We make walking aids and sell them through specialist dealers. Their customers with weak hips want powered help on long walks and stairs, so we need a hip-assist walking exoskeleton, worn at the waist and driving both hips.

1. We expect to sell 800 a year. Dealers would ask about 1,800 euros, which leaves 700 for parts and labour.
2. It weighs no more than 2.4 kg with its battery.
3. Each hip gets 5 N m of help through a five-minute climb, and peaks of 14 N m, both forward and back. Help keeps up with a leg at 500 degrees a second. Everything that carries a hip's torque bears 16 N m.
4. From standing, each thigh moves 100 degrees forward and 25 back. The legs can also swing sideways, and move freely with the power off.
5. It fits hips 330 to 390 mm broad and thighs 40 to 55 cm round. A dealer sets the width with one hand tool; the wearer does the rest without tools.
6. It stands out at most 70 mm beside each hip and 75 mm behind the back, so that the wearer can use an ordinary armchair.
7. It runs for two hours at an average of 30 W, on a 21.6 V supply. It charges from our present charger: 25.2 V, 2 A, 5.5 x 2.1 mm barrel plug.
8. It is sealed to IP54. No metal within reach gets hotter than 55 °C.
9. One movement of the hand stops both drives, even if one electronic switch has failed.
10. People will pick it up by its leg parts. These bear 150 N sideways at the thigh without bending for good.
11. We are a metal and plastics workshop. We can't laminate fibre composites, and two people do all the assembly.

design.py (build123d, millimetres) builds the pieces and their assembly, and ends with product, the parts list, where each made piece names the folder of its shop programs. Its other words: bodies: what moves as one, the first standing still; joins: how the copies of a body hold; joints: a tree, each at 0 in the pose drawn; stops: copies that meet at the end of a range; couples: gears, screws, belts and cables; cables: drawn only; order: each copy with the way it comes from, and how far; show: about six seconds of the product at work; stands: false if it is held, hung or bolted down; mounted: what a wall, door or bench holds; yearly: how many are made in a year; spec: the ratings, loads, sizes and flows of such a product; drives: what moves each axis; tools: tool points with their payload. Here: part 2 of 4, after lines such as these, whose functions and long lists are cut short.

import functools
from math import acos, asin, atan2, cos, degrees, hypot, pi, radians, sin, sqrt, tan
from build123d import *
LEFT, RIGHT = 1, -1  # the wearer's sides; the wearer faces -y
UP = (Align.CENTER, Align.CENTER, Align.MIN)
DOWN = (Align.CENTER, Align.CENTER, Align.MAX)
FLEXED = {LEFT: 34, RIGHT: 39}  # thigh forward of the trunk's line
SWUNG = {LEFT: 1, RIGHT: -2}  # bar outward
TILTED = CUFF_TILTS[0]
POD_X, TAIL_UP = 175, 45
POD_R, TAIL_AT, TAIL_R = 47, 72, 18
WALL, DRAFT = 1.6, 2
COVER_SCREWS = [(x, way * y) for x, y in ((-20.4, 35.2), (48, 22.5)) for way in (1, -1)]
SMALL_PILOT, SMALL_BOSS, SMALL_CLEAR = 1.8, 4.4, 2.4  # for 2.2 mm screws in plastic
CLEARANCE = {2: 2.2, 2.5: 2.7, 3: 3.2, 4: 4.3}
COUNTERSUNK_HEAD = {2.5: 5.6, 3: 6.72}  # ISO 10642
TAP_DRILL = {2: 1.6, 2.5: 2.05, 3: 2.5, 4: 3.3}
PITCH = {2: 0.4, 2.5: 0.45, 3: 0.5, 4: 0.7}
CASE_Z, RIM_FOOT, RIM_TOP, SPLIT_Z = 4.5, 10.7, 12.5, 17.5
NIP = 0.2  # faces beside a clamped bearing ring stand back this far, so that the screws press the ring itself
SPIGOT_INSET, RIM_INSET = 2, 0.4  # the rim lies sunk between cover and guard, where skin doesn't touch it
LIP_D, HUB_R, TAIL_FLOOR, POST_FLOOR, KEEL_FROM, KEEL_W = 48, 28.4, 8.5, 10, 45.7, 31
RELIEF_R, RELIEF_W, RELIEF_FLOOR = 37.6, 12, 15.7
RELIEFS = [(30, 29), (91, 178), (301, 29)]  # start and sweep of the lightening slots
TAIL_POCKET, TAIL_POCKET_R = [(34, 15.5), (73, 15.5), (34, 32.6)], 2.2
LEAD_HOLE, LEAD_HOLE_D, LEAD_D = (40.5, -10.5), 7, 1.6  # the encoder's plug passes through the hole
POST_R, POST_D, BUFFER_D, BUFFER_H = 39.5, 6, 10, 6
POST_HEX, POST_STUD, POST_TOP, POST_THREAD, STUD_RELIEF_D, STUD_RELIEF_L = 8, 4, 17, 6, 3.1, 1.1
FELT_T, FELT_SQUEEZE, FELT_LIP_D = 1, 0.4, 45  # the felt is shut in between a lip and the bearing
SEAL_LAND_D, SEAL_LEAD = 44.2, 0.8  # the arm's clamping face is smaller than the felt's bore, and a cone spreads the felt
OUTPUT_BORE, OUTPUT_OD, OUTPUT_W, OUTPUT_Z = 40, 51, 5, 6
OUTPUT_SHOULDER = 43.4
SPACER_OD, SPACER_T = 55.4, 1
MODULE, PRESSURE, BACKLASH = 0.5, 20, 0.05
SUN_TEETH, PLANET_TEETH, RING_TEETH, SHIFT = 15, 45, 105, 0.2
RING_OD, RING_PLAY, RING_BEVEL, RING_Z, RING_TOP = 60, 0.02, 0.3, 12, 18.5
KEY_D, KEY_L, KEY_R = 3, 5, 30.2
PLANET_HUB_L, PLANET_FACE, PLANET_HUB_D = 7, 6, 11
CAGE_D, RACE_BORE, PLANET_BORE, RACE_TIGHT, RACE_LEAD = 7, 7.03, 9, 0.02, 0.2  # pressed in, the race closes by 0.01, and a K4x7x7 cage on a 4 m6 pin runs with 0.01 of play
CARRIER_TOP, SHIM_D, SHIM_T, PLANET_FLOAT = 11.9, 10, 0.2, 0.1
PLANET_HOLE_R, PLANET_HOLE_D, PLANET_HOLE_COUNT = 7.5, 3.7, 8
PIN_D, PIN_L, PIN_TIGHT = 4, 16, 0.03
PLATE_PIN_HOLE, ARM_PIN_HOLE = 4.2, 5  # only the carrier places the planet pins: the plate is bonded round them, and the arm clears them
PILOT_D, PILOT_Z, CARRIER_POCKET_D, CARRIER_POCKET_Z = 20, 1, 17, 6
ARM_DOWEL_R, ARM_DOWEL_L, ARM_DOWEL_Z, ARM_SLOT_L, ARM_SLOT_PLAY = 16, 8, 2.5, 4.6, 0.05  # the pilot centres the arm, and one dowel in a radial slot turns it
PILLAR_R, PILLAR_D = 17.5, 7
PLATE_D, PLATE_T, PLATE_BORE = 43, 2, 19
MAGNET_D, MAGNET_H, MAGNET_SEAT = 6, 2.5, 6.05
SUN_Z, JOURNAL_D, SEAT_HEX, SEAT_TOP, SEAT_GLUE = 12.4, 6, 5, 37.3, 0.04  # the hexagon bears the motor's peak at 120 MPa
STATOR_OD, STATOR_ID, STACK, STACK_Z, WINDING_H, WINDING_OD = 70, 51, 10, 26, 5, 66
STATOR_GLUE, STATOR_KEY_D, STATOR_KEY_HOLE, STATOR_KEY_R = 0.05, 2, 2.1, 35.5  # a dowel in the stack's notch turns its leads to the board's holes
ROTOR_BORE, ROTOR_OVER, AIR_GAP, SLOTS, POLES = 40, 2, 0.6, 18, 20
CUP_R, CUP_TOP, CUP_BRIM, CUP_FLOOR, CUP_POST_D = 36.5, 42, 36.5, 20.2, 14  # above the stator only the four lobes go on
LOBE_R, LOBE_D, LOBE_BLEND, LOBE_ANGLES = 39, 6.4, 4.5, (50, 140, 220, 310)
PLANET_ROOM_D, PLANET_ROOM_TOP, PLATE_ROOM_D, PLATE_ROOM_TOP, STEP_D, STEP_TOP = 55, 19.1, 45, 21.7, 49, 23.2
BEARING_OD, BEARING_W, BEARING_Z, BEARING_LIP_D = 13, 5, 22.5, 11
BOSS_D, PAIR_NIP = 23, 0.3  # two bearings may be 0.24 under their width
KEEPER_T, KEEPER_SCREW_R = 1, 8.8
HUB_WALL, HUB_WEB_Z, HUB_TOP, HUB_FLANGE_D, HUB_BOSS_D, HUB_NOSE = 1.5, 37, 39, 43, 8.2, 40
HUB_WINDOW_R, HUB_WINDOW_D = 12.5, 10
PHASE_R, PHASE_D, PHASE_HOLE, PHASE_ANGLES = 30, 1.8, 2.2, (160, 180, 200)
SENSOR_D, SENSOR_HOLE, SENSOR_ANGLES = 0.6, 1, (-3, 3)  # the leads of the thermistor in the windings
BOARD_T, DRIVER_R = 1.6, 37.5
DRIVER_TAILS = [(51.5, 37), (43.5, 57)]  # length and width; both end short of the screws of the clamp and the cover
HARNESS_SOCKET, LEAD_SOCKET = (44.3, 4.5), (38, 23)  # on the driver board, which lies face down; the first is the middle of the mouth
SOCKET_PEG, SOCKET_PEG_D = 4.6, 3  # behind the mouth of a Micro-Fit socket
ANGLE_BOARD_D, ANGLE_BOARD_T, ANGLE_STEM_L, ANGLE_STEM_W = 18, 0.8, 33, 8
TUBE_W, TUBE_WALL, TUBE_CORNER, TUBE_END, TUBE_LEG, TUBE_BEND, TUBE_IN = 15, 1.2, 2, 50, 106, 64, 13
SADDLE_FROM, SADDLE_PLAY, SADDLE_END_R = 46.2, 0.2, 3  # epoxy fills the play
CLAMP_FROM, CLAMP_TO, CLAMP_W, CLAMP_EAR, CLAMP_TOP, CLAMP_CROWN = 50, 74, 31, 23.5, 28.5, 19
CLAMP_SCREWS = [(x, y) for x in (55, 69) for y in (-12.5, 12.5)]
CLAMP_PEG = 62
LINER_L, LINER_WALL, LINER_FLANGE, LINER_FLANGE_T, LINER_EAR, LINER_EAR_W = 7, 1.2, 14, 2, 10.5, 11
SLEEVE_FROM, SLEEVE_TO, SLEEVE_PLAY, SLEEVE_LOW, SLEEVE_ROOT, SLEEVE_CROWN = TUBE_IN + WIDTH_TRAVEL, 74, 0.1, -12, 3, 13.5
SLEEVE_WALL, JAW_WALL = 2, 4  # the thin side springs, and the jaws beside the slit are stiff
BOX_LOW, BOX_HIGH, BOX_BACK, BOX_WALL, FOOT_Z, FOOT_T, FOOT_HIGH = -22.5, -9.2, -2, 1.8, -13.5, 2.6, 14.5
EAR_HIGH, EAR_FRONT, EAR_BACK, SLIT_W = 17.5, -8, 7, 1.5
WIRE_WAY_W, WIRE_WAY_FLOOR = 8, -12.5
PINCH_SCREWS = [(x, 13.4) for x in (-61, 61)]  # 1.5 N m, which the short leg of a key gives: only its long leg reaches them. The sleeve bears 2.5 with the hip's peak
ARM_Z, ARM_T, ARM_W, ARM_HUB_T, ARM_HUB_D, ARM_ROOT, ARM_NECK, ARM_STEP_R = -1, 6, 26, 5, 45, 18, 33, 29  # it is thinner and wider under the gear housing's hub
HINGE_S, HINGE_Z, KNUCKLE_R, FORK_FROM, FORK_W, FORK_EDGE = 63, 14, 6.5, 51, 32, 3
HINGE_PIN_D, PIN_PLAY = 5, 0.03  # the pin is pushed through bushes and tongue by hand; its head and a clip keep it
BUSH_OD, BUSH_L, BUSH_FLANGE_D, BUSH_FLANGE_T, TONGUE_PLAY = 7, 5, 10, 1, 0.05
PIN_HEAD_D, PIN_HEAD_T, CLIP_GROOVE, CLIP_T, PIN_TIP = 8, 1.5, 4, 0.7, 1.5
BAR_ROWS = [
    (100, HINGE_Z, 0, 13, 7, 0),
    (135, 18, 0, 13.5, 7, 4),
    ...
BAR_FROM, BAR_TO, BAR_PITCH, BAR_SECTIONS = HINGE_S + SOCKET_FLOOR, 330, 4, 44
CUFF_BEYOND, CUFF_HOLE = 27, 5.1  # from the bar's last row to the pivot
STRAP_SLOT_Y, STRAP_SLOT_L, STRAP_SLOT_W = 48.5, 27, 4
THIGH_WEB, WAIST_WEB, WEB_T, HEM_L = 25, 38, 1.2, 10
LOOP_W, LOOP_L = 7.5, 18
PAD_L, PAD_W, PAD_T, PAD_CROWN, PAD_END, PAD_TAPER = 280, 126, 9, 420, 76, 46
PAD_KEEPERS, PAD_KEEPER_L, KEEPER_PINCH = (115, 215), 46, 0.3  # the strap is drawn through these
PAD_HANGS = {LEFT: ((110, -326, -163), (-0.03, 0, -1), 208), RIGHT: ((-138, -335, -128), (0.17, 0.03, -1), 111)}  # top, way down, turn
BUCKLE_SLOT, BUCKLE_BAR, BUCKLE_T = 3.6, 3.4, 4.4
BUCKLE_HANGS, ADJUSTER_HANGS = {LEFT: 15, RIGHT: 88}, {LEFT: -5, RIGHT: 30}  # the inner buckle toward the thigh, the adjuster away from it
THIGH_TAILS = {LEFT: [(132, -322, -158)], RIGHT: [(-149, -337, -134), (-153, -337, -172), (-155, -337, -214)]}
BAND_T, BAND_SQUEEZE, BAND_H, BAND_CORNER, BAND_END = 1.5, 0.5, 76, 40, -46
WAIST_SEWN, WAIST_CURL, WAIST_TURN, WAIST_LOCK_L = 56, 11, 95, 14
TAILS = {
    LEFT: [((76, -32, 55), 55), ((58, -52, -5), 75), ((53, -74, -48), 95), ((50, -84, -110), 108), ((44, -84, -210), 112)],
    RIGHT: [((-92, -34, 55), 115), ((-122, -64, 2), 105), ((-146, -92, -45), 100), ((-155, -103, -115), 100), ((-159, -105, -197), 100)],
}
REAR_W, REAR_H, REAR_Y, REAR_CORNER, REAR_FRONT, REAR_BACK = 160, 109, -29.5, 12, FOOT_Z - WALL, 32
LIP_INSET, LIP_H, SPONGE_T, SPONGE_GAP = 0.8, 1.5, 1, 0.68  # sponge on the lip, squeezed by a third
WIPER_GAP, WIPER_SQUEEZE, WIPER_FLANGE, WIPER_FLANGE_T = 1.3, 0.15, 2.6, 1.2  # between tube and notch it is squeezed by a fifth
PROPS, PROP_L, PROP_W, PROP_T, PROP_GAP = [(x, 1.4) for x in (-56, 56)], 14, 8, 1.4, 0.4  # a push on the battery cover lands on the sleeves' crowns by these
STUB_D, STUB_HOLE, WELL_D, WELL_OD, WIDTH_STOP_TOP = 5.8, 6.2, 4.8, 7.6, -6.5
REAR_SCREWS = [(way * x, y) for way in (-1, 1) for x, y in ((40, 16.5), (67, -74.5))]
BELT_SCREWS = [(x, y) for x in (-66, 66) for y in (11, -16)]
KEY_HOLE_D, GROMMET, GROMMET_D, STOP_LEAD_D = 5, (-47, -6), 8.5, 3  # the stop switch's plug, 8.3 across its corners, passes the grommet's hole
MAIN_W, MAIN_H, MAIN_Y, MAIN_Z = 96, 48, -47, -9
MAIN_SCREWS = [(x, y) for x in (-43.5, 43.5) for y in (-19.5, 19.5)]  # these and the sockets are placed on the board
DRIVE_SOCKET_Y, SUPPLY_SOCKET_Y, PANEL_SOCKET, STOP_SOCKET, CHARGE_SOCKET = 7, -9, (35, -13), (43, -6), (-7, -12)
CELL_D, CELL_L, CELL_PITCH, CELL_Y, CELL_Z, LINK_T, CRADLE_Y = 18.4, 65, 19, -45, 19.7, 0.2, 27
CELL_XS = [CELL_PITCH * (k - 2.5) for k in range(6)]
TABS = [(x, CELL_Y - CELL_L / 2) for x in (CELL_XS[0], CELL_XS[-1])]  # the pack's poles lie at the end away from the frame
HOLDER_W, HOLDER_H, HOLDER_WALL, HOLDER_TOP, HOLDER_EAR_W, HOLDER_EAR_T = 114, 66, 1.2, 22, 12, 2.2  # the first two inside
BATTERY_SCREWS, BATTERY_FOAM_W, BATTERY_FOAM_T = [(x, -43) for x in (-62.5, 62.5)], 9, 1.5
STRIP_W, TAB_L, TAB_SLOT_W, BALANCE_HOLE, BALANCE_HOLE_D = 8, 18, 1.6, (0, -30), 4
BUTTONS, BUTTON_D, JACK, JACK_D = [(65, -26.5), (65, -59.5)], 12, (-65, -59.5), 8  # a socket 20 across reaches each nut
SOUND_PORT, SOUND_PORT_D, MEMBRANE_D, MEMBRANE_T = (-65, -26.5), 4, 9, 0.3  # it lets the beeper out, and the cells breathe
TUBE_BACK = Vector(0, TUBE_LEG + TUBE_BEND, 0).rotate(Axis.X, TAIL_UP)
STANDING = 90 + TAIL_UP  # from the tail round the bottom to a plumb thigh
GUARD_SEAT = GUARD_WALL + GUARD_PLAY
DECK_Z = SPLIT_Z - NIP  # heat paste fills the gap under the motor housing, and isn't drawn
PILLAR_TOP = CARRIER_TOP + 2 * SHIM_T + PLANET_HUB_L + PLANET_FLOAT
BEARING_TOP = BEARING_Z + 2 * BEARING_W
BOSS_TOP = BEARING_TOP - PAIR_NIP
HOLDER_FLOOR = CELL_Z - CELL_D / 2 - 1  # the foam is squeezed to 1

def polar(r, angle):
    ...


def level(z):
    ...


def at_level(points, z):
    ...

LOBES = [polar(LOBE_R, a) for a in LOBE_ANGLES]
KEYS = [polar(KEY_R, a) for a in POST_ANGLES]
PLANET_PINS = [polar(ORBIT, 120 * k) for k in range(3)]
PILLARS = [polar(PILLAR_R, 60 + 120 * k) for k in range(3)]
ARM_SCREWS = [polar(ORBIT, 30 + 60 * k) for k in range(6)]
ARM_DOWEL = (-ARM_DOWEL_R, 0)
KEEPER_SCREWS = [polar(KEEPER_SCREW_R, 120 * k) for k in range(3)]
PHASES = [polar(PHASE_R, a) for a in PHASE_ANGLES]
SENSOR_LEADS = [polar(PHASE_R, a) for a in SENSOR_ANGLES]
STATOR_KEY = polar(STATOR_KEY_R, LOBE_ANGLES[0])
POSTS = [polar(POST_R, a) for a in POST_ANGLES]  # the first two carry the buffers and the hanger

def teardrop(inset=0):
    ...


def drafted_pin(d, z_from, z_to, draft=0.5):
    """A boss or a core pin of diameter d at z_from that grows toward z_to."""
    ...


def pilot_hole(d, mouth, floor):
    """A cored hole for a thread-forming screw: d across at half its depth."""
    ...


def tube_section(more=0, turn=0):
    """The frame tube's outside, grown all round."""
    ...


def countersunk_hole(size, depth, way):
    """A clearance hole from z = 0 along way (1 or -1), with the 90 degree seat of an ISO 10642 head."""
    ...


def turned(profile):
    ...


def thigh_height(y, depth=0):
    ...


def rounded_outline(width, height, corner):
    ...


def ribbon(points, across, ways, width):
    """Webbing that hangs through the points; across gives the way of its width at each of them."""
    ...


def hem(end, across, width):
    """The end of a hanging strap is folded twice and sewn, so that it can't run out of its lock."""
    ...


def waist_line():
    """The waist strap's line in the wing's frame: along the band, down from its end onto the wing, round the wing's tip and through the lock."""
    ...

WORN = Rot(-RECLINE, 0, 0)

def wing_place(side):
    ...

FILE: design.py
def waist_lock_place(side):
    """The strap passes through the buckle's first slot."""
    end, heading = waist_line() @ 1, waist_line() % 1
    return wing_place(side) * Plane(end - heading * WAIST_LOCK_L / 2, x_dir=heading.rotate(Axis.Z, -90), z_dir=heading).location * Pos((WEB_T - BUCKLE_SLOT) / 2, 0, 0)


def make_waist_strap(side):
    line, wing = waist_line(), wing_place(side)
    points = [point(wing, *line @ 1), *(Vector(p) for p, _ in TAILS[side])]
    across = [way(wing, 0, 0, -1), *(Vector(*polar(1, 90 + turn)) for _, turn in TAILS[side])]
    with BuildPart() as strap:
        section = Face(Wire.make_rect(WAIST_WEB, WEB_T, Plane(line @ 0, x_dir=(0, 0, 1), z_dir=line % 0)))
        add(wing * Solid.sweep(section, line))
        add(ribbon(points, across, [way(wing, *line % 1), Vector(0, 0, -1)], WAIST_WEB))
        add(hem(points[-1], across[-1], WAIST_WEB))
    return strap.part


def make_left_waist_strap():
    return make_waist_strap(LEFT)


def make_right_waist_strap():
    return make_waist_strap(RIGHT)


# ---------------------------------------------------------------- places of the links, from the point between the hips


def pod_place(side):
    return WORN * Plane(origin=(side * POD_X, 0, 0), x_dir=(0, *polar(1, TAIL_UP)), z_dir=(side, 0, 0)).location


def arm_turn(side):
    return -side * (STANDING + FLEXED[side])


def arm_place(side):
    return pod_place(side) * Rot(0, 0, arm_turn(side))


def bar_place(side):
    return arm_place(side) * Pos(HINGE_S, 0, HINGE_Z) * Rot(0, -SWUNG[side], 0) * Pos(-HINGE_S, 0, -HINGE_Z)


def cuff_place(side):
    s, outward, forward, _, _, twist = BAR_ROWS[-1]
    heading = Vector(*polar(1, -side * BAR_PITCH))
    broad = Vector(0, -side * sin(radians(twist)), cos(radians(twist)))
    origin = Vector(s, -side * forward, outward) + heading * CUFF_BEYOND
    return bar_place(side) * Plane(origin=origin, x_dir=heading, z_dir=broad - heading * broad.dot(heading)).location


def shell_place(side):
    return cuff_place(side) * Rot(0, TILTED, 0)


def pad_place(side):
    """x runs down the hanging pad; its flat back, which carries the strap, looks along -z."""
    top, down, turn = PAD_HANGS[side]
    down = Vector(down).normalized()
    across = Vector(*polar(1, turn))
    return Plane(origin=top, x_dir=down, z_dir=down.cross(across).normalized() * -1).location


def point(place, *p):
    return (place * Pos(*p)).position


def way(place, *v):
    return point(place, *v) - place.position


LOOP_Y = STRAP_SLOT_Y + (LOOP_W + WEB_T) / 2
LOOP_TOP = thigh_height(STRAP_SLOT_Y + STRAP_SLOT_W / 2) + 0.8  # inside the loop, over the shell's strap bar


def loop_place(side, edge):
    """A loop of webbing hangs on the outer (edge = 1) and the inner (-1) strap bar of each thigh shell."""
    return shell_place(side) * Pos(0, side * edge * LOOP_Y, LOOP_TOP - LOOP_L / 2)


def make_strap_loop():
    with BuildPart() as loop:
        with BuildSketch(Plane.YZ):
            SlotOverall(LOOP_L + 2 * WEB_T, LOOP_W + 2 * WEB_T, rotation=90)
            SlotOverall(LOOP_L, LOOP_W, rotation=90, mode=Mode.SUBTRACT)
        extrude(amount=THIGH_WEB / 2, both=True)
    return loop.part


def make_pad_keeper():
    """A bridge of elastic webbing, sewn to the pad at both ends."""
    span, foot, under = THIGH_WEB / 2 + 1, PAD_KEEPER_L / 2, KEEPER_PINCH - WEB_T
    with BuildPart() as keeper:
        with BuildSketch(Plane.YZ):
            Polygon((0, under), (0, under - WEB_T), (span + 0.5, under - WEB_T), (span + 0.5 + WEB_T, -WEB_T), (foot, -WEB_T), (foot, 0), (span + WEB_T, 0), (span, under), align=None)
            mirror(about=Plane.YZ)
        extrude(amount=THIGH_WEB / 2, both=True)
    return keeper.part


STRAP_END, LOOP_END = PAD_L + 21, (LOOP_L - LOOP_W) / 2
STRAP_EYE = Pos(STRAP_END, 0, -1.5 * WEB_T - LOOP_W / 2) * Rot(0, -90, 0) * Rot(0, 0, 90)  # the strap's own end, sewn shut round the buckle's bar
BUCKLE_PITCH = BUCKLE_SLOT + BUCKLE_BAR


def hung(loop, swing=0):
    """The place of a buckle that hangs by its slot in the lower end of a loop."""
    return loop * Pos(0, 0, -LOOP_END) * Rot(swing, 0, 0) * Rot(0, 90, 0) * Rot(90, 0, 0) * Pos(BUCKLE_SLOT / 2 + sqrt(LOOP_W**2 - BUCKLE_T**2) / 2, 0, 0)


def adjuster_place(side):
    return hung(loop_place(side, 1), side * ADJUSTER_HANGS[side])


def make_thigh_strap(side):
    """It turns round the adjuster's lower bar: one leg runs down the pad to the buckle, the other is the loose end that is pulled."""
    lock, pad = adjuster_place(side), pad_place(side)
    bar, leg, end = BUCKLE_PITCH + BUCKLE_SLOT / 2, side * (BUCKLE_T + WEB_T) / 2, 2 * BUCKLE_PITCH
    down, first, last = way(lock, 1, 0, 0), way(lock, 0, 1, 0), way(pad, 0, 1, 0)
    with BuildPart() as strap:
        with BuildSketch(Plane.XZ, mode=Mode.PRIVATE) as turn:
            with Locations((end, 0)):
                Rectangle(end - bar + WEB_T, BUCKLE_T + 2 * WEB_T, align=(Align.MAX, Align.CENTER))
                fillet(turn.vertices().group_by(Axis.X)[0], WEB_T)
                Rectangle(end - bar, BUCKLE_T, align=(Align.MAX, Align.CENTER), mode=Mode.SUBTRACT)
        add(lock * extrude(turn.sketch, amount=THIGH_WEB / 2, both=True, mode=Mode.PRIVATE))
        add(ribbon([point(lock, end, 0, leg), point(pad, 0, 0, -WEB_T / 2)], [first, last if last.dot(first) > 0 else -last], [down, way(pad, 1, 0, 0)], THIGH_WEB))
        add(ribbon([point(lock, end, 0, -leg), *map(Vector, THIGH_TAILS[side])], [first] * (1 + len(THIGH_TAILS[side])), [down, Vector(0, 0, -1)], THIGH_WEB))
        add(hem(Vector(THIGH_TAILS[side][-1]), first - Vector(0, 0, first.Z), THIGH_WEB))
        with Locations(pad):
            Box(STRAP_END, THIGH_WEB, WEB_T, align=(Align.MIN, Align.CENTER, Align.MAX))
        add(pad * STRAP_EYE * make_strap_loop())
    return strap.part


def make_left_thigh_strap():
    return make_thigh_strap(LEFT)


def make_right_thigh_strap():
    return make_thigh_strap(RIGHT)


def buckle_frame(web, slots=1):
    """The origin lies in the first slot; a second one makes it a ladder lock."""
    with BuildPart(mode=Mode.PRIVATE) as frame:
        with BuildSketch():
            with Locations(((slots - 1) * BUCKLE_PITCH / 2, 0)):
                RectangleRounded(slots * BUCKLE_PITCH + BUCKLE_BAR, web + 7, 2.5)
                with GridLocations(BUCKLE_PITCH, 0, slots, 1):
                    Rectangle(BUCKLE_SLOT, web + 1, mode=Mode.SUBTRACT)
        extrude(amount=BUCKLE_T / 2, both=True)
    return frame.part


def make_strap_adjuster():
    return buckle_frame(THIGH_WEB, 2)


def make_buckle_plug(web, slots=1):
    root = BUCKLE_SLOT / 2 + BUCKLE_BAR
    with BuildPart() as plug:
        add(buckle_frame(web, slots), rotation=(0, 0, 180))
        with BuildSketch() as prongs:
            with Locations((root + 7, 0)):
                RectangleRounded(16, web + 27, 4)
            with Locations((root + 7, web / 2 + 5), (root + 7, -web / 2 - 5)):
                RectangleRounded(10, 11, 2, mode=Mode.SUBTRACT)  # the side levers are open loops
            with Locations((root + 14, 0)):
                RectangleRounded(20, web - 3, 3)
        extrude(amount=BUCKLE_T / 2, both=True)
    return plug.part


def make_buckle_socket(web, slots=1):
    root = BUCKLE_SLOT / 2 + BUCKLE_BAR
    with BuildPart() as socket:
        add(buckle_frame(web, slots), rotation=(0, 0, 180))
        with BuildSketch():
            with Locations((root + 11, 0)):
                RectangleRounded(24, web + 9, 4)
        extrude(amount=BUCKLE_T / 2 + 1.6, both=True)
        with Locations((root + 24, 0, 0)):
            Box(24, web - 2.4, BUCKLE_T + 0.4, mode=Mode.SUBTRACT)
        with Locations((root + 10, 0, 0)):
            Box(6, web - 10, 3 * BUCKLE_T, mode=Mode.SUBTRACT)  # the catch's window
    return socket.part


# ---------------------------------------------------------------- frame


@functools.cache
def tube_line():
    """The tube's centre line in the pod's frame: along the tail, and round to the middle of the back."""
    with BuildLine(mode=Mode.PRIVATE) as line:
        FilletPolyline((TUBE_END, 0, SPLIT_Z), (TUBE_LEG + TUBE_BEND, 0, SPLIT_Z), (TUBE_LEG + TUBE_BEND, 0, TUBE_IN - POD_X), radius=TUBE_BEND)
    return line.wire()


TUBE_MOUTHS = [Plane((TUBE_END, 0, SPLIT_Z), x_dir=(0, 0, 1), z_dir=(1, 0, 0)).location, Pos(TUBE_LEG + TUBE_BEND, 0, TUBE_IN - POD_X)]  # z leads in
PEG_HOLE_D = KEY_D + 0.1


def make_frame_tube():
    """Its only hole lies under the pod's clamp, clear of the span that the hip twists."""
    with BuildPart() as tube:
        with BuildSketch(Plane(TUBE_MOUTHS[0])):
            add(tube_section())
            add(tube_section(-TUBE_WALL), mode=Mode.SUBTRACT)
        sweep(path=tube_line())
        with Locations((CLAMP_PEG, 0, SPLIT_Z)):
            Cylinder(PEG_HOLE_D / 2, TUBE_W, align=UP, mode=Mode.SUBTRACT)
    return tube.part


def liner_bore():
    inside = TUBE_W - 2 * (TUBE_WALL + LINER_WALL)
    with BuildPart(mode=Mode.PRIVATE) as bore_:
        extrude(level(LINER_L) * rounded_outline(inside, inside, 1), amount=-LINER_L - LINER_FLANGE_T, taper=-1)
    return bore_.part


def make_tube_liner():
    """It keeps the wires off the tube's sawn end; at the back its ear stops the tube in its sleeve."""
    with BuildPart() as liner:
        with BuildSketch():
            RectangleRounded(LINER_FLANGE, LINER_FLANGE, 1.5)
            RectangleRounded(LINER_EAR, LINER_EAR_W, 1, align=(Align.MIN, Align.CENTER))
        extrude(amount=-LINER_FLANGE_T)
        extrude(tube_section(-TUBE_WALL - 0.03), amount=LINER_L, taper=0.6)
        add(liner_bore(), mode=Mode.SUBTRACT)
    return liner.part


def bridge_section(stock=0):
    """The extrusion, with y across and z up the sketch: box, foot, sleeve and ear. The tubes stand on a corner here."""
    tip, jaw = ((TUBE_W / 2 + SLEEVE_PLAY + wall) * sqrt(2) for wall in (SLEEVE_WALL, JAW_WALL))
    sole = FOOT_Z + FOOT_T
    with BuildSketch(mode=Mode.PRIVATE) as section:
        Polygon((BOX_LOW, FOOT_Z), (FOOT_HIGH, FOOT_Z), (FOOT_HIGH, sole), (jaw + sole, sole), (jaw + EAR_FRONT, EAR_FRONT), (EAR_HIGH, EAR_FRONT), (EAR_HIGH, EAR_BACK),
                (jaw - EAR_BACK, EAR_BACK), (jaw - SLEEVE_CROWN, SLEEVE_CROWN), (SLEEVE_CROWN - tip, SLEEVE_CROWN),
                (SLEEVE_LOW, tip + SLEEVE_LOW), (SLEEVE_LOW, BOX_BACK), (BOX_LOW, BOX_BACK), align=None)
        Polygon((BOX_HIGH, sole), (-tip - sole, sole), (BOX_HIGH, -tip - BOX_HIGH), align=None, mode=Mode.SUBTRACT)
        with Locations((BOX_LOW + BOX_WALL, sole)):
            Rectangle(BOX_HIGH - BOX_LOW - 2 * BOX_WALL, BOX_BACK - BOX_WALL - sole, align=(Align.MIN, Align.MIN), mode=Mode.SUBTRACT)
        fillet(section.vertices(), 1)
        add(tube_section(SLEEVE_PLAY - stock, TAIL_UP), mode=Mode.SUBTRACT)
    return section.sketch


def make_frame_bridge():
    with BuildPart() as bridge:
        extrude(Plane.YZ * bridge_section(), amount=SLEEVE_TO, both=True)
        with BuildSketch():  # the sleeve is cut away in the middle, where the wires leave the tubes
            with Locations((0, BOX_HIGH)):
                RectangleRounded(2 * SLEEVE_FROM, 2 * EAR_HIGH, SLEEVE_ROOT, align=(Align.CENTER, Align.MIN))
        extrude(amount=EAR_HIGH, both=True, mode=Mode.SUBTRACT)
        with BuildSketch(Plane.XZ.offset(-WIRE_WAY_FLOOR)):
            with Locations((0, BOX_BACK + WIRE_WAY_W / 2)):
                SlotOverall(2 * SLEEVE_FROM - 2, WIRE_WAY_W)
        extrude(amount=WIRE_WAY_FLOOR, mode=Mode.SUBTRACT)
        Box(2 * SLEEVE_TO, EAR_HIGH, SLIT_W, align=(Align.CENTER, Align.MIN, Align.CENTER), mode=Mode.SUBTRACT)
        with Locations(*PINCH_SCREWS):
            Cylinder(CLEARANCE[4] / 2, EAR_BACK, align=UP, mode=Mode.SUBTRACT)
            Cylinder(2, -EAR_FRONT, align=DOWN, mode=Mode.SUBTRACT)
        with at_level(BELT_SCREWS, FOOT_Z):
            Cylinder(1.5, FOOT_T, align=UP, mode=Mode.SUBTRACT)
    return bridge.part


@functools.cache
def rear_body(depth, inset):
    """One half of the rear housing from the parting to that depth, or with an inset the room in it."""
    way = 1 if depth > 0 else -1
    with BuildPart(mode=Mode.PRIVATE) as body:
        with BuildSketch():
            with Locations((0, REAR_Y)):
                RectangleRounded(REAR_W - 2 * inset, REAR_H - 2 * inset, REAR_CORNER - inset)
        extrude(amount=depth - way * inset)
        draft(body.faces().filter_by(lambda f: abs(f.normal_at().Z) < 0.5), Plane(origin=(0, 0, 0), z_dir=(0, 0, way)), DRAFT)
        fillet(body.faces().sort_by(Axis.Z)[-1 if way > 0 else 0].edges(), (4 if way > 0 else 3.5) - inset)
    return body.part


REAR_PLACE = WORN * Plane(origin=TUBE_BACK, x_dir=(-1, 0, 0), z_dir=(0, 1, 0)).location


# ---------------------------------------------------------------- rear housing


def rear_step(inset, within):
    with BuildSketch(mode=Mode.PRIVATE) as step:
        with Locations((0, REAR_Y)):
            RectangleRounded(REAR_W - 2 * inset, REAR_H - 2 * inset, REAR_CORNER - inset)
            RectangleRounded(REAR_W - 2 * within, REAR_H - 2 * within, REAR_CORNER - within, mode=Mode.SUBTRACT)
    return step.sketch


def tube_way():
    """Both end walls are notched for a tube in its wiper."""
    with BuildPart(mode=Mode.PRIVATE) as way:
        for end in (1, -1):
            extrude(Plane.YZ.offset(end * REAR_W / 2) * tube_section(WIPER_GAP, TAIL_UP), amount=2.5 * WALL, both=True)
    return way.part


NOTCH_Y = (TUBE_W / 2 - TUBE_CORNER) * sqrt(2) + TUBE_CORNER + WIPER_GAP


def make_tube_wiper():
    """A square grommet: its groove holds the housing's wall, and the tube slides through it."""
    with BuildPart() as wiper:
        extrude(tube_section(WIPER_GAP + WIPER_SQUEEZE), amount=WALL / 2, both=True)
        for way in (1, -1):
            extrude(level(way * WALL / 2) * tube_section(WIPER_FLANGE), amount=way * WIPER_FLANGE_T)
        extrude(tube_section(-WIPER_SQUEEZE), amount=WALL + WIPER_FLANGE_T, both=True, mode=Mode.SUBTRACT)
    return wiper.part


def make_lip_seal(half):
    """The sponge cord above (1) or below (-1) the tube."""
    with BuildPart() as seal:
        extrude(rear_step(LIP_INSET, WALL), amount=SPONGE_T)
        split(bisect_by=Plane((0, half * NOTCH_Y, 0), z_dir=(0, half, 0)))
    return seal.part


def rib(length, thickness, z_root, z_tip):
    """A rib along x with half a degree of draft a side."""
    return Solid.extrude_taper(Face.make_rect(length, thickness, Plane((0, 0, z_root), z_dir=(0, 0, z_tip - z_root), x_dir=(1, 0, 0))), (0, 0, z_tip - z_root), 0.6)


def lip_room():
    with BuildPart(mode=Mode.PRIVATE) as room:
        extrude(rear_step(LIP_INSET - 0.05, WALL + 1), amount=LIP_H + SPONGE_GAP)
    return room.part


@functools.cache
def rear_housing_blank():
    """The front half as it leaves the mould."""
    with BuildPart(mode=Mode.PRIVATE) as housing:
        add(rear_body(REAR_FRONT, 0))
        add(rear_body(REAR_FRONT, WALL), mode=Mode.SUBTRACT)
        extrude(rear_step(LIP_INSET, WALL), amount=LIP_H)  # the lip that locates the battery cover
        add(tube_way(), mode=Mode.SUBTRACT)
        Box(REAR_W + 2, 2 * NOTCH_Y, 2, align=UP, mode=Mode.SUBTRACT)
        add(rib(2 * (TUBE_IN - LINER_FLANGE_T), 1.4, FOOT_Z, WIDTH_STOP_TOP))  # the tubes slide in against its ends
        for places, top in ((REAR_SCREWS, 0), ([(x, MAIN_Y + y) for x, y in MAIN_SCREWS], MAIN_Z)):
            with Locations(*places):
                add(drafted_pin(SMALL_BOSS, top, FOOT_Z))
                add(pilot_hole(SMALL_PILOT, top, FOOT_Z - 0.5), mode=Mode.SUBTRACT)
        with at_level(BELT_SCREWS, REAR_FRONT):  # these stubs reach through the waist band, and set how far it is squeezed
            Cylinder(STUB_D / 2, BAND_T - BAND_SQUEEZE, align=DOWN)
            Hole(CLEARANCE[3] / 2)
    return housing.part


GROMMET_PLACE = Pos(REAR_W / 2 + GROMMET[1] * tan(radians(DRAFT)), *GROMMET) * Rot(0, 90 + DRAFT, 0)  # on the right end wall, z outward


def make_rear_housing():
    with BuildPart() as housing:
        add(rear_housing_blank())
        with Locations(GROMMET_PLACE):
            Cylinder(GROMMET_D / 2, 4 * WALL, mode=Mode.SUBTRACT)
    return housing.part


def battery_cover_wells():
    with BuildPart(mode=Mode.PRIVATE) as wells:
        with Locations(*REAR_SCREWS):
            add(drafted_pin(WELL_D, WALL, REAR_BACK))
            Cylinder(SMALL_CLEAR / 2, WALL, align=UP)
    return wells.part


def make_battery_cover():
    floor = REAR_BACK - WALL
    with BuildPart() as cover:
        add(rear_body(REAR_BACK, 0))
        add(rear_body(REAR_BACK, WALL), mode=Mode.SUBTRACT)
        add(lip_room(), mode=Mode.SUBTRACT)
        add(tube_way(), mode=Mode.SUBTRACT)
        with Locations(*[(0, CELL_Y + y) for y in (-CRADLE_Y, CRADLE_Y)]):  # the cells' cradle
            add(rib(6 * CELL_PITCH + 2, 1.2, floor, CELL_Z + 4.5))
        with Locations(*[(x, CELL_Y, CELL_Z) for x in CELL_XS]):
            Cylinder(CELL_D / 2 + 0.05, CELL_L, rotation=(90, 0, 0), mode=Mode.SUBTRACT)
        with Locations(*[(x, CELL_Y + way * (HOLDER_H + HOLDER_WALL) / 2) for x in (-32, 32) for way in (1, -1)]):
            add(rib(48, 1.4, floor, HOLDER_TOP + 0.2))
        with Locations(*REAR_SCREWS):
            add(drafted_pin(WELL_OD, 0, floor + 0.6))
        add(battery_cover_wells(), mode=Mode.SUBTRACT)
        with Locations(*BATTERY_SCREWS):
            add(drafted_pin(SMALL_BOSS, HOLDER_TOP, floor))
            add(pilot_hole(SMALL_PILOT, HOLDER_TOP, floor), mode=Mode.SUBTRACT)
        with Locations(*PROPS):
            add([rib(PROP_L, PROP_T, floor, SLEEVE_CROWN + PROP_GAP), rib(PROP_T, PROP_W, floor, SLEEVE_CROWN + PROP_GAP)])
        for places, d in ((BUTTONS, BUTTON_D + 0.2), ([JACK], JACK_D + 0.2), ([SOUND_PORT], SOUND_PORT_D), (PINCH_SCREWS, KEY_HOLE_D)):  # a hex key reaches the pinch screws
            with at_level(places, floor):
                Cylinder(d / 2, WALL, align=UP, mode=Mode.SUBTRACT)
    return cover.part


def holder_body(more):
    """The room for the cells, or with more the holder's outside."""
    with BuildPart(mode=Mode.PRIVATE) as body:
        with BuildSketch(level(HOLDER_FLOOR - more)):
            with Locations((0, CELL_Y)):
                RectangleRounded(HOLDER_W + 2 * more, HOLDER_H + 2 * more, 1 + more)
        extrude(amount=HOLDER_TOP - HOLDER_FLOOR + more, taper=-0.6)
    return body.part


def make_cell_holder():
    """A tray that shuts the cells and their links off from frame, boards and wires, and presses them into the cover's cradle."""
    with BuildPart() as holder:
        add(holder_body(HOLDER_WALL))
        with BuildSketch(level(HOLDER_TOP)):
            with Locations(*BATTERY_SCREWS):
                RectangleRounded(HOLDER_EAR_W, HOLDER_EAR_W, 1.5)
        extrude(amount=-HOLDER_EAR_T)
        add(holder_body(0), mode=Mode.SUBTRACT)
        with BuildSketch(level(HOLDER_FLOOR)):
            with Locations(*[(x, CELL_Y - (HOLDER_H - TAB_SLOT_W) / 2) for x, _ in TABS]):
                Rectangle(STRIP_W + 2, TAB_SLOT_W)
            with Locations(BALANCE_HOLE):
                Circle(BALANCE_HOLE_D / 2)
        extrude(amount=-HOLDER_WALL, mode=Mode.SUBTRACT)
        with Locations(*BATTERY_SCREWS):
            Hole(SMALL_CLEAR / 2)
    return holder.part


def battery_foam_outline():
    return rounded_outline(HOLDER_W - 4, BATTERY_FOAM_W, 2)


def make_battery_foam():
    with BuildPart() as foam:
        extrude(battery_foam_outline(), amount=BATTERY_FOAM_T)
    return foam.part


# ---------------------------------------------------------------- hip drive


def tapped_hole(size, length, way):
    """A blind thread from z = 0 along way, with the tap drill's run-on and point."""
    r, core, end = size / 2, TAP_DRILL[size] / 2, length + 3 * PITCH[size]
    return turned([(x, way * z) for x, z in [(0, 0), (r, 0), (r, length), (core, length), (core, end), (0, end + core * tan(radians(20)))]][::way])


def bore(d, z_from, z_to, lead=0):
    """A round seat that is open at z_from, with a lead-in there."""
    way = 1 if z_to > z_from else -1
    mouth = [(d / 2 + lead, z_from), (d / 2, z_from + way * lead)] if lead else [(d / 2, z_from)]
    return turned([(0, z_from), *mouth, (d / 2, z_to), (0, z_to)][::way])


def relief_slots():
    with BuildSketch(mode=Mode.PRIVATE) as slots:
        for start, sweep_ in RELIEFS:
            SlotArc(Edge.make_circle(RELIEF_R, start_angle=start, end_angle=start + sweep_), RELIEF_W)
    return slots.sketch


def tail_pockets():
    with BuildSketch(mode=Mode.PRIVATE) as pockets:
        Polygon(*TAIL_POCKET, align=None)
        fillet(pockets.vertices(), TAIL_POCKET_R)
        mirror(about=Plane.XZ)
    return pockets.sketch


def saddle_outline():
    return Pos(SADDLE_FROM + TAIL_AT / 2, 0) * rounded_outline(TAIL_AT, TUBE_W + SADDLE_PLAY, SADDLE_END_R)


def post_floor_outline():
    """All of the inner side but the keel under the saddle."""
    with BuildSketch(mode=Mode.PRIVATE) as outline:
        add(teardrop())
        with Locations((KEEL_FROM, 0)):
            RectangleRounded(TAIL_AT, KEEL_W, SADDLE_END_R, align=(Align.MIN, Align.CENTER), mode=Mode.SUBTRACT)
    return outline.sketch

def make_gear_housing():
    with BuildPart() as housing:
        extrude(level(TAIL_FLOOR) * teardrop(GUARD_SEAT), amount=RIM_FOOT - TAIL_FLOOR)
        extrude(level(RIM_FOOT) * teardrop(RIM_INSET), amount=RIM_TOP - RIM_FOOT)
        extrude(level(RIM_TOP) * teardrop(SPIGOT_INSET), amount=DECK_Z - RIM_TOP)
        extrude(level(TAIL_FLOOR) * post_floor_outline(), amount=POST_FLOOR - TAIL_FLOOR, mode=Mode.SUBTRACT)
        add(bore(2 * HUB_R, CASE_Z, POST_FLOOR))
        for relief in (relief_slots(), tail_pockets()):
            extrude(level(TAIL_FLOOR) * relief, amount=RELIEF_FLOOR - TAIL_FLOOR, dir=(0, 0, 1), mode=Mode.SUBTRACT)
        add(bore(RING_OD, DECK_Z, RING_Z - NIP, 0.3), mode=Mode.SUBTRACT)  # the ring gear stands on the spacer, and that on the bearing
        add(bore(SPACER_OD + 0.2, RING_Z, OUTPUT_Z + OUTPUT_W - NIP), mode=Mode.SUBTRACT)
        add(bore(OUTPUT_OD, OUTPUT_Z + OUTPUT_W - NIP, OUTPUT_Z, 0.3), mode=Mode.SUBTRACT)
        add(bore(LIP_D, OUTPUT_Z, OUTPUT_Z - FELT_T), mode=Mode.SUBTRACT)
        Hole(FELT_LIP_D / 2)
        with BuildPart(mode=Mode.SUBTRACT) as saddle:
            extrude(level(SPLIT_Z - TUBE_W / 2) * saddle_outline(), amount=TUBE_W)
            fillet(saddle.faces().sort_by(Axis.Z)[0].edges(), TUBE_CORNER)
        with at_level(KEYS, DECK_Z):
            Cylinder(KEY_D / 2, KEY_L, align=DOWN, mode=Mode.SUBTRACT)
            Cylinder(KEY_D / 2 - 0.1, DECK_Z - RING_Z + NIP, align=DOWN, mode=Mode.SUBTRACT)
        for places, d in ((LOBES, CLEARANCE[2.5]), (COVER_SCREWS, SMALL_CLEAR), (POSTS, POST_STUD), (CLAMP_SCREWS, 3), ([LEAD_HOLE], LEAD_HOLE_D)):
            with Locations(*places):
                Hole(d / 2)
    return housing.part


def post_profile():
    """The stud of a stop post, from its tip to the hexagon."""
    r, neck = POST_STUD / 2, POST_FLOOR + STUD_RELIEF_L
    return [(r - 0.5, POST_TOP), (r, POST_TOP - 0.5), (r, neck), (STUD_RELIEF_D / 2, neck), (STUD_RELIEF_D / 2, POST_FLOOR)]


def make_stop_post():
    """It is screwed into the gear housing, carries a buffer on its neck, and holds the inner shell."""
    with BuildPart() as post:
        add(turned([(0, ARM_Z), (POST_D / 2 - 0.3, ARM_Z), (POST_D / 2, ARM_Z + 0.3), (POST_D / 2, POST_FLOOR), *post_profile()[::-1], (0, POST_TOP)]))
        with BuildSketch(level(ARM_Z + BUFFER_H)):
            RegularPolygon(POST_HEX / 2, 6, major_radius=False)
        extrude(amount=POST_FLOOR - ARM_Z - BUFFER_H)
        add(Pos(0, 0, ARM_Z) * tapped_hole(3, POST_THREAD, 1), mode=Mode.SUBTRACT)
    return post.part


def felt_outline():
    with BuildSketch(mode=Mode.PRIVATE) as outline:
        Circle(LIP_D / 2)
        Circle(SEAL_LAND_D / 2 - FELT_SQUEEZE, mode=Mode.SUBTRACT)
    return outline.sketch


def make_output_seal():
    """Oiled felt that wipes the arm's shoulder, and keeps dust and spray out of the open output bearing."""
    with BuildPart() as seal:
        extrude(felt_outline(), amount=FELT_T)
    return seal.part


def cup_outline():
    with BuildSketch(mode=Mode.PRIVATE) as outline:
        Circle(CUP_R)
        with Locations(*LOBES):
            Circle(LOBE_D / 2)
        fillet(outline.vertices().filter_by(lambda v: abs(hypot(v.X, v.Y) - CUP_R) < 0.01 and min(hypot(v.X - x, v.Y - y) for x, y in LOBES) < LOBE_D / 2 + 0.01), LOBE_BLEND)
    return outline.sketch


LOBE_THREAD, BOARD_THREAD, KEEPER_THREAD, PILLAR_THREAD = 7, 5.2, 4.8, 4.8


def make_motor_housing():
    with BuildPart() as housing:
        extrude(level(SPLIT_Z) * cup_outline(), amount=CUP_TOP - SPLIT_Z)
        add(bore(STATOR_OD + STATOR_GLUE, CUP_TOP, STACK_Z, 0.3), mode=Mode.SUBTRACT)
        with BuildSketch(level(CUP_BRIM)):
            Circle(LOBE_R + LOBE_D)
            with Locations(*LOBES):
                Circle(CUP_POST_D / 2, mode=Mode.SUBTRACT)
        extrude(amount=CUP_TOP - CUP_BRIM, mode=Mode.SUBTRACT)
        add(bore(WINDING_OD + 2, STACK_Z, CUP_FLOOR), mode=Mode.SUBTRACT)
        add(bore(STEP_D, CUP_FLOOR, STEP_TOP))
        add(bore(BOSS_D, STEP_TOP, BOSS_TOP))
        for d, top in ((RING_OD, RING_TOP), (PLANET_ROOM_D, PLANET_ROOM_TOP), (PLATE_ROOM_D, PLATE_ROOM_TOP)):  # the ring gear is its pilot
            add(bore(d, SPLIT_Z, top), mode=Mode.SUBTRACT)
        add(bore(BEARING_OD, BOSS_TOP, BEARING_Z, 0.3), mode=Mode.SUBTRACT)
        Hole(BEARING_LIP_D / 2)
        with at_level([STATOR_KEY], STACK_Z):
            Cylinder(STATOR_KEY_HOLE / 2, CUP_TOP - STACK_Z, align=UP, mode=Mode.SUBTRACT)
        for places, z, size, length, way in ((LOBES, SPLIT_Z, 2.5, LOBE_THREAD, 1), (LOBES, CUP_TOP, 2, BOARD_THREAD, -1), (KEEPER_SCREWS, BOSS_TOP, 2, KEEPER_THREAD, -1)):
            with at_level(places, z):
                add(tapped_hole(size, length, way), mode=Mode.SUBTRACT)
    return housing.part


def keeper_outline():
    with BuildSketch(mode=Mode.PRIVATE) as outline:
        Circle(BOSS_D / 2)
        Circle(BEARING_LIP_D / 2, mode=Mode.SUBTRACT)
        with Locations(*KEEPER_SCREWS):
            Circle(CLEARANCE[2] / 2, mode=Mode.SUBTRACT)
    return outline.sketch


def make_bearing_keeper():
    with BuildPart() as keeper:
        extrude(keeper_outline(), amount=KEEPER_T)
    return keeper.part


def spacer_outline():
    with BuildSketch(mode=Mode.PRIVATE) as outline:
        Circle(SPACER_OD / 2 - 0.1)
        Circle(LIP_D / 2, mode=Mode.SUBTRACT)
    return outline.sketch


def make_bearing_spacer():
    with BuildPart() as spacer:
        extrude(spacer_outline(), amount=SPACER_T)
    return spacer.part


def tooth_flank(teeth, shift, thinner, inner, outer, steps):
    """Radius and half angle along an involute flank."""
    pitch, a = MODULE * teeth / 2, radians(PRESSURE)
    base, involute = pitch * cos(a), lambda angle: tan(angle) - angle
    half = (MODULE * (pi / 2 + 2 * shift * tan(a)) - thinner) / (2 * pitch) + involute(a)
    first = max(inner, base)
    radii = [first + (outer - first) * k / steps for k in range(steps + 1)]
    flank = [(r, degrees(half - involute(acos(base / r)))) for r in radii]
    return [(inner, flank[0][1])] * (inner < base) + flank


def gear_radii(teeth, shift, below, above):
    return MODULE * (teeth / 2 + shift - below), MODULE * (teeth / 2 + shift + above)


def toothed(teeth, flank):
    """A wheel with a tooth on +x."""
    edges = []
    for k in range(teeth):
        mid = 360 * k / teeth
        rise, fall = ([Vector(*polar(r, mid + way * half)) for r, half in flank] for way in (-1, 1))
        for side in (rise, fall):
            edges += [Edge.make_line(*side[:2])] * (len(side) > 3) + [Edge.make_three_point_arc(*side[-3:])]
        edges += [Edge.make_line(rise[-1], fall[-1]), Edge.make_line(fall[0], polar(flank[0][0], mid + 360 / teeth - flank[0][1]))]
    return Face(Wire(edges))


SUN_ROOT, SUN_TIP = gear_radii(SUN_TEETH, SHIFT, 1.25, 1)
PLANET_ROOT, PLANET_TIP = gear_radii(PLANET_TEETH, -SHIFT, 1.25, 1)
RING_TIP, RING_ROOT = gear_radii(RING_TEETH, -SHIFT, 1, 1.25)


def sun_profile():
    """The sun shaft as it is turned: gear blank, relief, journal, and the blank of the hexagon."""
    j, s = JOURNAL_D / 2, JOURNAL_D / 2 - 0.1
    return [(0, SUN_Z), (SUN_TIP - 0.3, SUN_Z), (SUN_TIP, SUN_Z + 0.3), (SUN_TIP, BEARING_Z - 0.5), (SUN_TIP - 0.5, BEARING_Z), (j - 0.2, BEARING_Z),
            (j - 0.2, BEARING_Z + 1), (j, BEARING_Z + 1), (j, BOSS_TOP - 0.3), (s, BOSS_TOP), (s, SEAT_TOP - 0.6), (s - 0.6, SEAT_TOP), (0, SEAT_TOP)]


def hexagon(across):
    with BuildSketch(mode=Mode.PRIVATE) as outline:
        RegularPolygon(across / 2, 6, major_radius=False)
    return outline.sketch


def make_sun_shaft():
    with BuildPart() as sun:
        add(turned(sun_profile()))
        with BuildSketch(level(SUN_Z)):
            Circle(SUN_TIP + 1)
            add(toothed(SUN_TEETH, tooth_flank(SUN_TEETH, SHIFT, BACKLASH, SUN_ROOT, SUN_TIP + 0.05, 2)), mode=Mode.SUBTRACT)
        extrude(amount=BEARING_Z - SUN_Z, mode=Mode.SUBTRACT)
        with BuildSketch(level(BOSS_TOP)):
            Circle(JOURNAL_D)
            add(hexagon(SEAT_HEX), mode=Mode.SUBTRACT)
        extrude(amount=SEAT_TOP - BOSS_TOP, mode=Mode.SUBTRACT)
    return sun.part


PLANET_STEP = (PLANET_HUB_L - PLANET_FACE) / 2
PLANET_HOLES = [polar(PLANET_HOLE_R, 360 * k / PLANET_HOLE_COUNT) for k in range(PLANET_HOLE_COUNT)]


def make_planet():
    with BuildPart() as planet:
        extrude(level(PLANET_STEP) * toothed(PLANET_TEETH, tooth_flank(PLANET_TEETH, -SHIFT, BACKLASH, PLANET_ROOT, PLANET_TIP, 2)), amount=PLANET_FACE, dir=(0, 0, 1))
        Cylinder(PLANET_HUB_D / 2, PLANET_HUB_L, align=UP)
        Hole(PLANET_BORE / 2)
        with Locations(*PLANET_HOLES):
            Hole(PLANET_HOLE_D / 2)
    return planet.part


def make_planet_race():
    """The needles' outer raceway, hard right through: the teeth's thin case wouldn't bear them."""
    with BuildPart() as race:
        Cylinder((PLANET_BORE + RACE_TIGHT) / 2, PLANET_HUB_L, align=UP)
        chamfer(race.edges().sort_by(Axis.Z)[-1], RACE_LEAD)
        Hole(RACE_BORE / 2)
    return race.part


def ring_flank(steps):
    return tooth_flank(RING_TEETH, -SHIFT, -BACKLASH, RING_TIP, RING_ROOT, steps)


def make_ring_gear():
    with BuildPart() as ring:
        Cylinder((RING_OD - RING_PLAY) / 2, RING_TOP - RING_Z, align=UP)
        chamfer(ring.edges().filter_by(GeomType.CIRCLE), RING_BEVEL)
        extrude(toothed(RING_TEETH, ring_flank(2)), amount=RING_TOP - RING_Z, dir=(0, 0, 1), mode=Mode.SUBTRACT)
        with Locations(*KEYS):
            Hole(KEY_D / 2)
    return ring.part


def carrier_profile():
    p, j, face, top = PILOT_D / 2 - 0.01, OUTPUT_BORE / 2, OUTPUT_Z + NIP, OUTPUT_Z + OUTPUT_W
    return [(0, PILOT_Z), (p - 0.4, PILOT_Z), (p, PILOT_Z + 0.4), (p, face), (j - 0.3, face), (j, face + 0.3), (j, top),
            (OUTPUT_SHOULDER / 2, top), (OUTPUT_SHOULDER / 2, CARRIER_TOP), (0, CARRIER_TOP)]


DOWEL_DRILL, DOWEL_FLOOR, DOWEL_RUN_ON = KEY_D - 0.2, ARM_DOWEL_Z + ARM_DOWEL_L, 0.5


def dowel_hole():
    r, core, end = (KEY_D - PIN_TIGHT) / 2, DOWEL_DRILL / 2, DOWEL_FLOOR + DOWEL_RUN_ON
    return turned([(0, OUTPUT_Z), (r, OUTPUT_Z), (r, DOWEL_FLOOR), (core, DOWEL_FLOOR), (core, end), (0, end + core * tan(radians(20)))])


def make_carrier():
    with BuildPart() as carrier:
        add(turned(carrier_profile()))
        with at_level(PILLARS, CARRIER_TOP):
            Cylinder(PILLAR_D / 2, PILLAR_TOP - CARRIER_TOP, align=UP)
        with at_level(PILLARS, PILLAR_TOP):
            add(tapped_hole(2.5, PILLAR_THREAD, -1), mode=Mode.SUBTRACT)
        add(bore(MAGNET_SEAT, PILOT_Z, PILOT_Z + MAGNET_H), mode=Mode.SUBTRACT)
        add(bore(CARRIER_POCKET_D, CARRIER_TOP, CARRIER_POCKET_Z), mode=Mode.SUBTRACT)
        with Locations(ARM_DOWEL):
            add(dowel_hole(), mode=Mode.SUBTRACT)
        for places, d in ((PLANET_PINS, PIN_D - PIN_TIGHT), (ARM_SCREWS, 3)):
            with Locations(*places):
                Hole(d / 2)
    return carrier.part


def make_carrier_plate():
    with BuildPart() as plate:
        Cylinder(PLATE_D / 2, PLATE_T, align=UP)
        Hole(PLATE_BORE / 2)
        with Locations(*PLANET_PINS):
            Hole(PLATE_PIN_HOLE / 2)
        with at_level(PILLARS, PLATE_T):
            add(countersunk_hole(2.5, PLATE_T, -1), mode=Mode.SUBTRACT)
    return plate.part


ROTOR_Z, ROTOR_TOP = STACK_Z - ROTOR_OVER, STACK_Z + STACK + ROTOR_OVER
HUB_R_OUT, HUB_R_IN, HUB_NOSE_R = ROTOR_BORE / 2 - 0.02, ROTOR_BORE / 2 - HUB_WALL, MAGNET_D / 2 + 1.5
HUB_WINDOWS = [polar(HUB_WINDOW_R, 60 * k) for k in range(6)]


def hub_profile():
    return [(0, BEARING_TOP), (HUB_BOSS_D / 2, BEARING_TOP), (HUB_BOSS_D / 2, HUB_WEB_Z), (HUB_R_IN, HUB_WEB_Z), (HUB_R_IN, ROTOR_Z), (HUB_R_OUT - 0.4, ROTOR_Z),
            (HUB_R_OUT, ROTOR_Z + 0.4), (HUB_R_OUT, ROTOR_TOP), (HUB_FLANGE_D / 2, ROTOR_TOP), (HUB_FLANGE_D / 2, HUB_TOP), (HUB_NOSE_R, HUB_TOP), (HUB_NOSE_R, HUB_NOSE), (0, HUB_NOSE)]


def make_rotor_hub():
    with BuildPart() as hub:
        add(turned(hub_profile()))
        extrude(level(BEARING_TOP) * hexagon(SEAT_HEX + SEAT_GLUE), amount=HUB_NOSE - BEARING_TOP, mode=Mode.SUBTRACT)
        add(bore(MAGNET_SEAT, HUB_NOSE, HUB_NOSE - MAGNET_H), mode=Mode.SUBTRACT)
        with Locations(*HUB_WINDOWS):
            Hole(HUB_WINDOW_D / 2)
    return hub.part


def clamp_outline():
    with BuildSketch(mode=Mode.PRIVATE) as outline:
        with Locations(((CLAMP_TO + CLAMP_FROM) / 2, 0)):
            RectangleRounded(CLAMP_TO - CLAMP_FROM, CLAMP_W, 3)
    return outline.sketch


def make_tube_clamp():
    """A cap whose ears are screwed down solid on the deck, so that no screw loads the tube. The tube is bonded in saddle and cap, and pegged."""
    length, middle = CLAMP_TO - CLAMP_FROM, (CLAMP_TO + CLAMP_FROM) / 2
    with BuildPart() as clamp:
        extrude(level(DECK_Z) * clamp_outline(), amount=CLAMP_EAR - DECK_Z)
        with Locations((middle, 0, CLAMP_EAR)):
            Box(length, CLAMP_CROWN, CLAMP_TOP - CLAMP_EAR, align=UP)
        with BuildSketch(Plane.YZ.offset(CLAMP_FROM)):
            with Locations((0, SPLIT_Z)):
                RectangleRounded(TUBE_W + SADDLE_PLAY, TUBE_W + 2 * SADDLE_PLAY, TUBE_CORNER)
        extrude(amount=length, mode=Mode.SUBTRACT)
        for places, d in ((CLAMP_SCREWS, CLEARANCE[3]), ([(CLAMP_PEG, 0)], KEY_D - PIN_TIGHT)):
            with Locations(*places):
                Hole(d / 2)
    return clamp.part


# ---------------------------------------------------------------- circuit boards


def driver_outline():
    with BuildSketch(mode=Mode.PRIVATE) as outline:
        Circle(DRIVER_R)
        with Locations(*LOBES):
            Circle(LOBE_D / 2)
        for length, width in DRIVER_TAILS:
            Rectangle(length, width, align=(Align.MIN, Align.CENTER))
        fillet(outline.vertices().filter_by(lambda v: abs(v.Y) > 1), 1.5)
    return outline.sketch


def make_driver_board():
    with BuildPart() as board:
        extrude(driver_outline(), amount=BOARD_T)
        for places, d in ((LOBES, CLEARANCE[2]), (PHASES, PHASE_HOLE), (SENSOR_LEADS, SENSOR_HOLE), ([(HARNESS_SOCKET[0], HARNESS_SOCKET[1] + SOCKET_PEG)], SOCKET_PEG_D)):
            with Locations(*places):
                Hole(d / 2)
    return board.part


def angle_outline():
    """The stem carries the tracks out from under the turning arm."""
    with BuildSketch(mode=Mode.PRIVATE) as outline:
        Circle(ANGLE_BOARD_D / 2)
        Rectangle(ANGLE_STEM_L, ANGLE_STEM_W, align=(Align.MIN, Align.CENTER))
        fillet(outline.vertices().filter_by(lambda v: abs(v.Y) > 1), 1.5)
    return outline.sketch


def make_angle_board():
    with BuildPart() as board:
        extrude(angle_outline(), amount=ANGLE_BOARD_T)
    return board.part


def main_outline():
    return rounded_outline(MAIN_W, MAIN_H, 3)


SOCKET_PEG_X = MAIN_W / 2 - SOCKET_PEG


def make_main_board():
    with BuildPart() as board:
        extrude(main_outline(), amount=BOARD_T)
        with Locations(*MAIN_SCREWS):
            Hole(SMALL_CLEAR / 2)
        with Locations((SOCKET_PEG_X, DRIVE_SOCKET_Y), (-SOCKET_PEG_X, DRIVE_SOCKET_Y), (-SOCKET_PEG_X, SUPPLY_SOCKET_Y)):
            Hole(SOCKET_PEG_D / 2)
    return board.part


# ---------------------------------------------------------------- bought parts


def make_ring(inside, outside, height):
    with BuildPart() as ring:
        Cylinder(outside / 2, height, align=UP)
        if inside:
            Hole(inside / 2)
    return ring.part


def make_dowel(d, length):
    return turned([(0, 0), (d / 2 - 0.3, 0), (d / 2, 0.3), (d / 2, length - 0.3), (d / 2 - 0.3, length), (0, length)])


def make_screw(kind, d, length):
    """The origin lies on the face that bears on the work, or on the flat top of a countersunk head, and the shank points to -z."""
    r, tip = d / 2, 0.8 * d if kind == "tapping" else 0.12 * d
    shank = [(0, -length), (0.2 * r if kind == "tapping" else r - tip, -length), (r, tip - length)]
    if kind == "countersunk":
        head, top = [(r, r - COUNTERSUNK_HEAD[d] / 2), (COUNTERSUNK_HEAD[d] / 2, 0)], 0
    elif kind == "cap":
        wide = {2.5: 2.25, 3: 2.75, 4: 3.5}[d]
        head, top = [(r, 0), (wide, 0), (wide, d)], d
    elif kind == "button":
        head, top = [(r, 0), (0.95 * d, 0), (0.95 * d, 0.1 * d), (0.75 * d, 0.35 * d), (0.42 * d, 0.55 * d)], 0.55 * d
    else:
        wide, top = {2: (2, 1.6), 2.2: (2.1, 1.83)}[d]
        head = [(r, 0), (wide, 0), (wide, 0.5 * top), (0.63 * wide, top)]
    with BuildPart() as screw:
        add(turned([*shank, *head, (0, top)]))
        with BuildSketch(level(top)):
            if kind in ("pan", "tapping"):
                Rectangle(d, 0.2 * d)
                Rectangle(0.2 * d, d)
            else:
                RegularPolygon((0.4 if kind == "cap" else 0.32) * d, 6, major_radius=False)
        extrude(amount=-0.42 * d, mode=Mode.SUBTRACT)
    return screw.part


def make_nut(across, thread, height):
    with BuildPart() as nut:
        with BuildSketch():
            RegularPolygon(across / 2, 6, major_radius=False, rotation=30)
            Circle(thread / 2, mode=Mode.SUBTRACT)
        extrude(amount=height)
    return nut.part


def make_clip():
    with BuildPart() as clip:
        Cylinder(4.5, CLIP_T, align=UP)
        Hole(CLIP_GROOVE / 2)
        Box(5, CLIP_GROOVE - 0.66, CLIP_T, align=(Align.MIN, Align.CENTER, Align.MIN), mode=Mode.SUBTRACT)
    return clip.part


def make_bush():
    r = HINGE_PIN_D / 2
    return turned([(r, BUSH_FLANGE_T - BUSH_L), (BUSH_OD / 2 - 0.3, BUSH_FLANGE_T - BUSH_L), (BUSH_OD / 2, BUSH_FLANGE_T - BUSH_L + 0.5), (BUSH_OD / 2, 0),
                   (BUSH_FLANGE_D / 2, 0), (BUSH_FLANGE_D / 2, BUSH_FLANGE_T), (r, BUSH_FLANGE_T)])


def make_lead_bung():
    """It is slit down one side, and closes on the lead as it is pushed into its hole."""
    return make_ring(LEAD_D, LEAD_HOLE_D + 0.6, DECK_Z - POST_FLOOR)


def make_grommet():
    """It is slit like the bung, and grips its lead."""
    r, flange, hole = STOP_LEAD_D / 2, GROMMET_D / 2 + 1.2, GROMMET_D / 2 + 0.15
    return turned([(r, -WALL - 1.5), (flange, -WALL - 1.5), (flange, -WALL), (hole, -WALL), (hole, 0), (flange, 0), (flange, 1.5), (r + 0.6, 5), (r, 5)])


def make_key_plug():
    r = KEY_HOLE_D / 2 + 0.15
    return turned([(0, -WALL - 2), (r - 0.5, -WALL - 2), (r + 0.4, -WALL), (r, -WALL), (r, 0), (4, 0), (3.6, 1), (0, 1)])


def make_stop_switch():
    """Sewing flange, body and mushroom."""
    return turned([(0, 0), (17, 0), (17, 1.2), (13, 1.2), (12, 11), (6, 11), (6, 15), (14, 15), (14, 17), (11, 20), (5, 21.5), (0, 21.5)])


def make_stator_stack():
    with BuildPart() as stack:
        add(make_ring(STATOR_ID, STATOR_OD, STACK))
        with PolarLocations(STATOR_ID / 2, SLOTS):
            Box(2.4, 1.2, STACK, align=UP, mode=Mode.SUBTRACT)
        with Locations(STATOR_KEY):
            Hole(STATOR_KEY_D / 2 + 0.03)
    return stack.part


def make_stator_windings():
    inner, outer, edge = STATOR_ID / 2 + 1.3, WINDING_OD / 2, 0.3 * WINDING_H
    with BuildPart() as windings:
        for z, way in ((0, -1), (STACK, 1)):
            add(turned([(r, z + way * h) for r, h in [(inner, 0), (outer, 0), (outer, WINDING_H - edge), (outer - edge, WINDING_H), (inner + edge, WINDING_H), (inner, WINDING_H - edge)]][::way]))
            with Locations((0, 0, z + way * WINDING_H)):
                with PolarLocations((inner + outer) / 2, SLOTS, 180 / SLOTS):
                    Box(outer - inner + 2, 1, 1.5 * WINDING_H, mode=Mode.SUBTRACT)
        for places, d in ((PHASES, PHASE_D), (SENSOR_LEADS, SENSOR_D)):  # cut to pass through the driver board
            with at_level(places, STACK + WINDING_H):
                Cylinder(d / 2, 3.6, align=UP)
    return windings.part


def make_rotor_ring():
    outer = STATOR_ID / 2 - AIR_GAP
    with BuildPart() as rotor:
        add(make_ring(ROTOR_BORE, 2 * outer, ROTOR_TOP - ROTOR_Z))
        with PolarLocations(outer, POLES):
            Box(5, 0.5, ROTOR_TOP - ROTOR_Z, align=UP, mode=Mode.SUBTRACT)
    return rotor.part


def make_cell():
    r = CELL_D / 2
    return turned([(0, 0), (r - 0.4, 0), (r, 0.5), (r, CELL_L - 1.7), (r - 0.4, CELL_L - 1.2), (3.3, CELL_L - 1.2), (3.3, CELL_L), (0, CELL_L)])


def make_block(x, y, z):
    with BuildPart() as block:
        Box(x, y, z, align=UP)
    return block.part


def make_button():
    return turned([(0, -21), (3, -21), (3, -17), (BUTTON_D / 2 - 1, -17), (BUTTON_D / 2 - 1, -12), (BUTTON_D / 2, -12), (BUTTON_D / 2, 0), (7, 0), (7, 0.8), (6.3, 1.5),
                   (4.6, 1.5), (4.6, 0.8), (4.3, 0.8), (4.3, 1.5), (0, 1.5)])
